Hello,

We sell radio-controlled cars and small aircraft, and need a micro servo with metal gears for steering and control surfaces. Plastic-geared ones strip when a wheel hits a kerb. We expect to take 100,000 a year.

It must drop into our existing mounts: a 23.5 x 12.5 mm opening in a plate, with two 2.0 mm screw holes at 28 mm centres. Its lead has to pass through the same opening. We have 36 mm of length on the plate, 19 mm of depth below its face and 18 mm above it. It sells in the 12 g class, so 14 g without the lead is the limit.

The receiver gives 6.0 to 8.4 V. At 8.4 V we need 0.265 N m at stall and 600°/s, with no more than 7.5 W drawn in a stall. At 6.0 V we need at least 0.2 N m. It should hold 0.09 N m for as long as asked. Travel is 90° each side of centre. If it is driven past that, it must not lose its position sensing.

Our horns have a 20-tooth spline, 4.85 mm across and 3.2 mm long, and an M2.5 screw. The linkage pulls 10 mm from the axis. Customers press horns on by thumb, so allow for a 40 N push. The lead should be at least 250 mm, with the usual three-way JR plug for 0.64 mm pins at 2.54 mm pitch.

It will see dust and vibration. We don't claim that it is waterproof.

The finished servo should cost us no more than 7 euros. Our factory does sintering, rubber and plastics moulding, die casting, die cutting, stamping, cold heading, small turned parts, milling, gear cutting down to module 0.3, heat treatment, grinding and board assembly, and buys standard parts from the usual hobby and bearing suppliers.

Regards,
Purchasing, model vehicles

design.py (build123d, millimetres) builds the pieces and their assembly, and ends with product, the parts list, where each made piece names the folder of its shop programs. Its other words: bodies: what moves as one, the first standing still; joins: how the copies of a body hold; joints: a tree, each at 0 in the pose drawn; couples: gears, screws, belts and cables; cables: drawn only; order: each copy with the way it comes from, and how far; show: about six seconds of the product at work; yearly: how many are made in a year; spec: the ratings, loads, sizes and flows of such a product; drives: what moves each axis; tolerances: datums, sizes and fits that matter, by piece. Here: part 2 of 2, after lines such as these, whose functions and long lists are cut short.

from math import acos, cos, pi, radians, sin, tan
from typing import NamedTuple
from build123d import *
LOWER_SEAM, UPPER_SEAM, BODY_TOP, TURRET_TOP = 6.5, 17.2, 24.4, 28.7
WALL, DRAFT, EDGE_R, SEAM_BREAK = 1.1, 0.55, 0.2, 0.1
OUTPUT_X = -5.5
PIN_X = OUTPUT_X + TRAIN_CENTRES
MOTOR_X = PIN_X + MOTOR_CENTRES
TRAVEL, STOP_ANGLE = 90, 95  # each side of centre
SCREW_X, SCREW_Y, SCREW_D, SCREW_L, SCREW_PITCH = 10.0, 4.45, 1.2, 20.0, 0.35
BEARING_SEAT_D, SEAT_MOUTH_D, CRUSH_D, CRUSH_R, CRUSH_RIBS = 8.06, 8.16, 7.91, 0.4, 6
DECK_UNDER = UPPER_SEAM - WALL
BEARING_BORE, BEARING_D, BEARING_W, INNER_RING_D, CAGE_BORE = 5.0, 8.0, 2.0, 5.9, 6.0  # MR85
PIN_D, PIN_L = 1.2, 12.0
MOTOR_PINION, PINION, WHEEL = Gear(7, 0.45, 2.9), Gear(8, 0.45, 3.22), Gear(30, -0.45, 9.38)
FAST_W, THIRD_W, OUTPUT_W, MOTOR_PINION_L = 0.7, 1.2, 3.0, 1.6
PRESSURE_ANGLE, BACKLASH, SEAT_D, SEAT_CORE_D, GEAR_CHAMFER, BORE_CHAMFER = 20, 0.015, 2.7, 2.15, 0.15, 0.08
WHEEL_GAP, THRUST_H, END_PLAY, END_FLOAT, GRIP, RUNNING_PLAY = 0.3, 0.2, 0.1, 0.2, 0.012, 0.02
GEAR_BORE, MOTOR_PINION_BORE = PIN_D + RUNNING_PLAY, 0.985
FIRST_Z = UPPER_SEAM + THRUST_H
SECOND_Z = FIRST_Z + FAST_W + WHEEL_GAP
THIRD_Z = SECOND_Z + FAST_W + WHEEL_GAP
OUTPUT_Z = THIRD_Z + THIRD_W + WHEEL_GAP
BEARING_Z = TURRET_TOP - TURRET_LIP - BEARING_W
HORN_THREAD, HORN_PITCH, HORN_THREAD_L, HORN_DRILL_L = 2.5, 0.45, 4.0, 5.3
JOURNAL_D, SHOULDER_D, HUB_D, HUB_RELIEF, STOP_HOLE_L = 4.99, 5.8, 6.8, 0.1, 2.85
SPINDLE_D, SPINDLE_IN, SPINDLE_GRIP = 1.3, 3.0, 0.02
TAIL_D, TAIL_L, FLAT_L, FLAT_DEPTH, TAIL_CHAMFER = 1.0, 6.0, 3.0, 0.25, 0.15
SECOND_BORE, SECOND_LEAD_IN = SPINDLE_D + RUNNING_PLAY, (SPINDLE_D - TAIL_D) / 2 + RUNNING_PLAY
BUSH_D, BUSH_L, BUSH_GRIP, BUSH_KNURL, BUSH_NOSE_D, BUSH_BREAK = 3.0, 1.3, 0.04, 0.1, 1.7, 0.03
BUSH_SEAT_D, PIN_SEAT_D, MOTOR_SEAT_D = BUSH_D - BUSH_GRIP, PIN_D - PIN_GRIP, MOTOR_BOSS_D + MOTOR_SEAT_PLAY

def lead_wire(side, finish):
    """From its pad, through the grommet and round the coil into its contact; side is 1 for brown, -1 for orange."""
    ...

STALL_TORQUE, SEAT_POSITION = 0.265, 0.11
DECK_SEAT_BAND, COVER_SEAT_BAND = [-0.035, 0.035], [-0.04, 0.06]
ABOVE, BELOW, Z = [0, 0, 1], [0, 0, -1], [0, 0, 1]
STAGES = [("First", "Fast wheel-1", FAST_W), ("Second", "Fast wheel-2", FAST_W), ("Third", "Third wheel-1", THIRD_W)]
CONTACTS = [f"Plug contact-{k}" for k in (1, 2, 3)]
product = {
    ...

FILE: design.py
    # Pad and label are self-adhesive; the lead's solder, the adhesive over its pads and the gears' grease aren't listed
    "joins": [
        ["Fast wheel-1", "First pinion-1", "press"],
        ["Fast wheel-2", "Second pinion-1", "press"],
        ["Third wheel-1", "Third pinion-1", "press"],
        ["Motor pinion-1", "Motor rotor-1", "press"],
        ["Stop pin-1", "Output gear-1", "press"],
        ["Output spindle-1", "Output gear-1", "press"],
        ["Potentiometer shaft-1", "Output spindle-1", "press"],
        ["Spindle bush-1", "Middle case-1", "press"],
        ["Gear pin-1", "Middle case-1", "press"],
        ["Bearing outer ring-1", "Top cover-1", "press"],
        ["Potentiometer body-1", "Middle case-1", "glue"],
        ["Motor can-1", "Middle case-1", "glue"],
        ["Control board-1", "Motor can-1", "solder"],
        ["Control board-1", "Potentiometer body-1", "solder"],
        ["Insulating pad-1", "Control board-1", "glue"],
        ["Label-1", "Top cover-1", "glue"],
    ],
    "joints": [
        # The controller's range; the stop pin meets the top cover at STOP_ANGLE.
        {"name": "output", "type": "hinge", "on": "case", "moves": "output", "at": [OUTPUT_X, 0, BEARING_Z], "axis": Z, "range": [-TRAVEL, TRAVEL]},
        {"name": "third gear", "type": "hinge", "on": "case", "moves": "third gear", "at": [PIN_X, 0, THIRD_Z], "axis": Z},
        # It runs on the spindle, which turns with the output
        {"name": "second gear", "type": "hinge", "on": "case", "moves": "second gear", "at": [OUTPUT_X, 0, SECOND_Z], "axis": Z},
        {"name": "first gear", "type": "hinge", "on": "case", "moves": "first gear", "at": [PIN_X, 0, FIRST_Z], "axis": Z},
        {"name": "rotor", "type": "hinge", "on": "case", "moves": "rotor", "at": [MOTOR_X, 0, DECK_UNDER], "axis": Z},
    ],
    "couples": [
        {"follows": "third gear", "drive": "output", "ratio": -WHEEL.teeth / PINION.teeth, "between": ["Third pinion-1", "Output gear-1"]},
        {"follows": "second gear", "drive": "third gear", "ratio": -WHEEL.teeth / PINION.teeth, "between": ["Second pinion-1", "Third wheel-1"]},
        {"follows": "first gear", "drive": "second gear", "ratio": -WHEEL.teeth / PINION.teeth, "between": ["First pinion-1", "Fast wheel-2"]},
        {"follows": "rotor", "drive": "first gear", "ratio": -WHEEL.teeth / MOTOR_PINION.teeth, "between": ["Motor pinion-1", "Fast wheel-1"]},
    ],
    # At 6.0 V: 1.6 mN m x 226 x 0.9 a stage gives 0.24 N m at stall, and 19300 rpm / 226 gives 60 degrees in 0.12 s.
    "drives": [{"joint": "output", "by": ["Motor can-1", "Motor rotor-1"], "rated": 0.09, "peak": STALL_TORQUE, "speed": 600, "brake": False}],
    # Command: orange wire, J1.3, through R1 to controller U1.
    # Motor: bridge Q1 to Q4 (20 V, 2.3 A; reversing at full speed draws 1.6 A), each gate on a pin of U1 of its own, with 5 us of dead time; its tags are soldered into J2.
    # Potentiometer: its legs (ground, wiper, 3.3 V) are soldered into J3, wiper to the converter of U1. No holding brake and no stop input.
    # U1's program closes the loop, stores the centre and the motor's sense, limits the duty and cuts it back in a stall; it isn't written here
    "cables": [lead_wire(1, "#4d2e2a plastic"), lead_wire(0, "#d8232a plastic"), lead_wire(-1, "#f28a24 plastic")],
    "order": [
        {"put": ["Middle case-1"]},
        {"put": ["Spindle bush-1"], "from": ABOVE, "travel": 6},
        {"group": "motor", "steps": [{"put": ["Motor can-1", "Motor rotor-1"]}, {"put": ["Motor pinion-1"], "from": ABOVE, "travel": 4}]},
        {"put": ["@motor"], "from": BELOW, "travel": 18},
        {"put": ["Gear pin-1"], "from": ABOVE, "travel": 12},
        # A needle of the fixture stands in the bush and keeps the second gear in place, until the spindle pushes it out and centres the gear by its lead-in.
        *[step for stage, its_wheel, _ in STAGES for step in (
            {"group": f"{stage} gear", "steps": [{"put": [f"{stage} pinion-1"]}, {"put": [its_wheel], "from": BELOW, "travel": 4}]},
            {"put": [f"@{stage} gear"], "from": ABOVE, "travel": 12})],
        {"group": "output", "steps": [{"put": ["Output gear-1"]}, {"put": ["Stop pin-1"], "from": [-1, 0, 0], "travel": 6},
                                      {"put": ["Output spindle-1"], "from": BELOW, "travel": 5}]},
        {"put": ["@output"], "from": ABOVE, "travel": 16},
        {"group": "cover", "steps": [{"put": ["Top cover-1"]}, {"put": ["Bearing inner ring-1", "Bearing outer ring-1"], "from": BELOW, "travel": 12}]},
        {"put": ["@cover"], "from": ABOVE, "travel": 18},
        # The potentiometer finds its place on the spindle, and is glued as it stands.
        {"put": ["Potentiometer body-1", "Potentiometer shaft-1"], "from": BELOW, "travel": 22},
        # The lead comes with its plug, and is threaded through the grommet and soldered to the board on the bench
        # The board slides down its pilot posts onto the five pins, which are all soldered from the open side.
        {"group": "board", "steps": [{"put": ["Control board-1"]}, {"put": ["Insulating pad-1"], "from": ABOVE, "travel": 4}]},
        {"put": ["@board"], "from": BELOW, "travel": 6},
        {"put": ["Grommet-1"], "from": BELOW, "travel": 8},
        {"put": ["Bottom cover-1"], "from": BELOW, "travel": 10},
        {"put": [f"Case screw-{k}" for k in (1, 2, 3, 4)], "from": BELOW, "travel": 24},
        {"put": ["Label-1"], "from": ABOVE, "travel": 10},
        {"put": ["Plug housing-1", *CONTACTS], "from": [-1, 0, 0], "travel": 10},
    ],
    "show": [
        {"move": {"output": 45}, "seconds": 0.8},
        {"move": {"output": -45}, "seconds": 1.0},
        {"move": {"output": TRAVEL}, "seconds": 1.4},
        {"move": {"output": -TRAVEL}, "seconds": 1.8},
        {"move": {"output": 0}, "seconds": 1.0},
    ],
    # Seat and bore of a pinion are turned in one chucking, a wheel is hobbed on its broached hole, and the moulds' shaft seats are jig ground.
    "tolerances": {
        **{f"{stage} pinion": {"datums": [[0, 0, width]], "features": [
            {"at": [0, 0, width], "d": SECOND_BORE if stage == "Second" else GEAR_BORE, "size": "H6"},
            {"at": [0, 0, width / 2], "d": SEAT_D, "size": "js7", "position": 0.03}]} for stage, _, width in STAGES},
        **{name: {"features": [{"at": [0, 0, width / 2], "d": SEAT_D - GRIP, "size": "JS7", "position": 0.03}]} for name, width in (("Fast wheel", FAST_W), ("Third wheel", THIRD_W))},
        "Motor pinion": {"features": [{"at": [0, 0, MOTOR_PINION_L / 2], "d": MOTOR_PINION_BORE, "size": "H6"}]},
        "Output gear": {"features": [{"at": [0, 0, BEARING_Z + BEARING_W / 2 - OUTPUT_Z], "d": JOURNAL_D, "size": "js6"},
                                     {"at": [0, 0, SPINDLE_IN / 2], "d": SPINDLE_D - SPINDLE_GRIP, "size": "H6"}]},
        "Spindle bush": {"features": [{"at": [0, 0, BUSH_L], "d": TAIL_D + RUNNING_PLAY, "size": "H6"}]},
        "Middle case": {"datums": [[SCREW_X, SCREW_Y + 1, UPPER_SEAM], [PIN_X, 0, DECK_UNDER]],
                        "features": [{"at": [OUTPUT_X, 0, UPPER_SEAM - WALL / 2], "d": BUSH_SEAT_D, "position": SEAT_POSITION},
                                     {"at": [PIN_X, 0, DECK_UNDER], "d": PIN_SEAT_D, "size": DECK_SEAT_BAND},
                                     {"at": [MOTOR_X, 0, UPPER_SEAM - WALL / 2], "d": MOTOR_SEAT_D, "size": DECK_SEAT_BAND, "position": SEAT_POSITION}]},
        "Top cover": {"datums": [[SCREW_X, SCREW_Y + 1, UPPER_SEAM], [PIN_X, 0, BEARING_Z]],
                      "features": [{"at": [OUTPUT_X, 0, BEARING_Z + BEARING_W / 2], "d": BEARING_SEAT_D, "position": SEAT_POSITION},
                                   {"at": [PIN_X, 0, BEARING_Z], "d": PIN_D, "size": COVER_SEAT_BAND}]},
    },
    "spec": {"grams": 12, "volts": 8.4, "watts": 7.5, "use": "vehicle", "loads": [{"joint": "output", "newton_metres": STALL_TORQUE}],
             "mates": [["Output gear-1", f"M{HORN_THREAD}"]]},
}
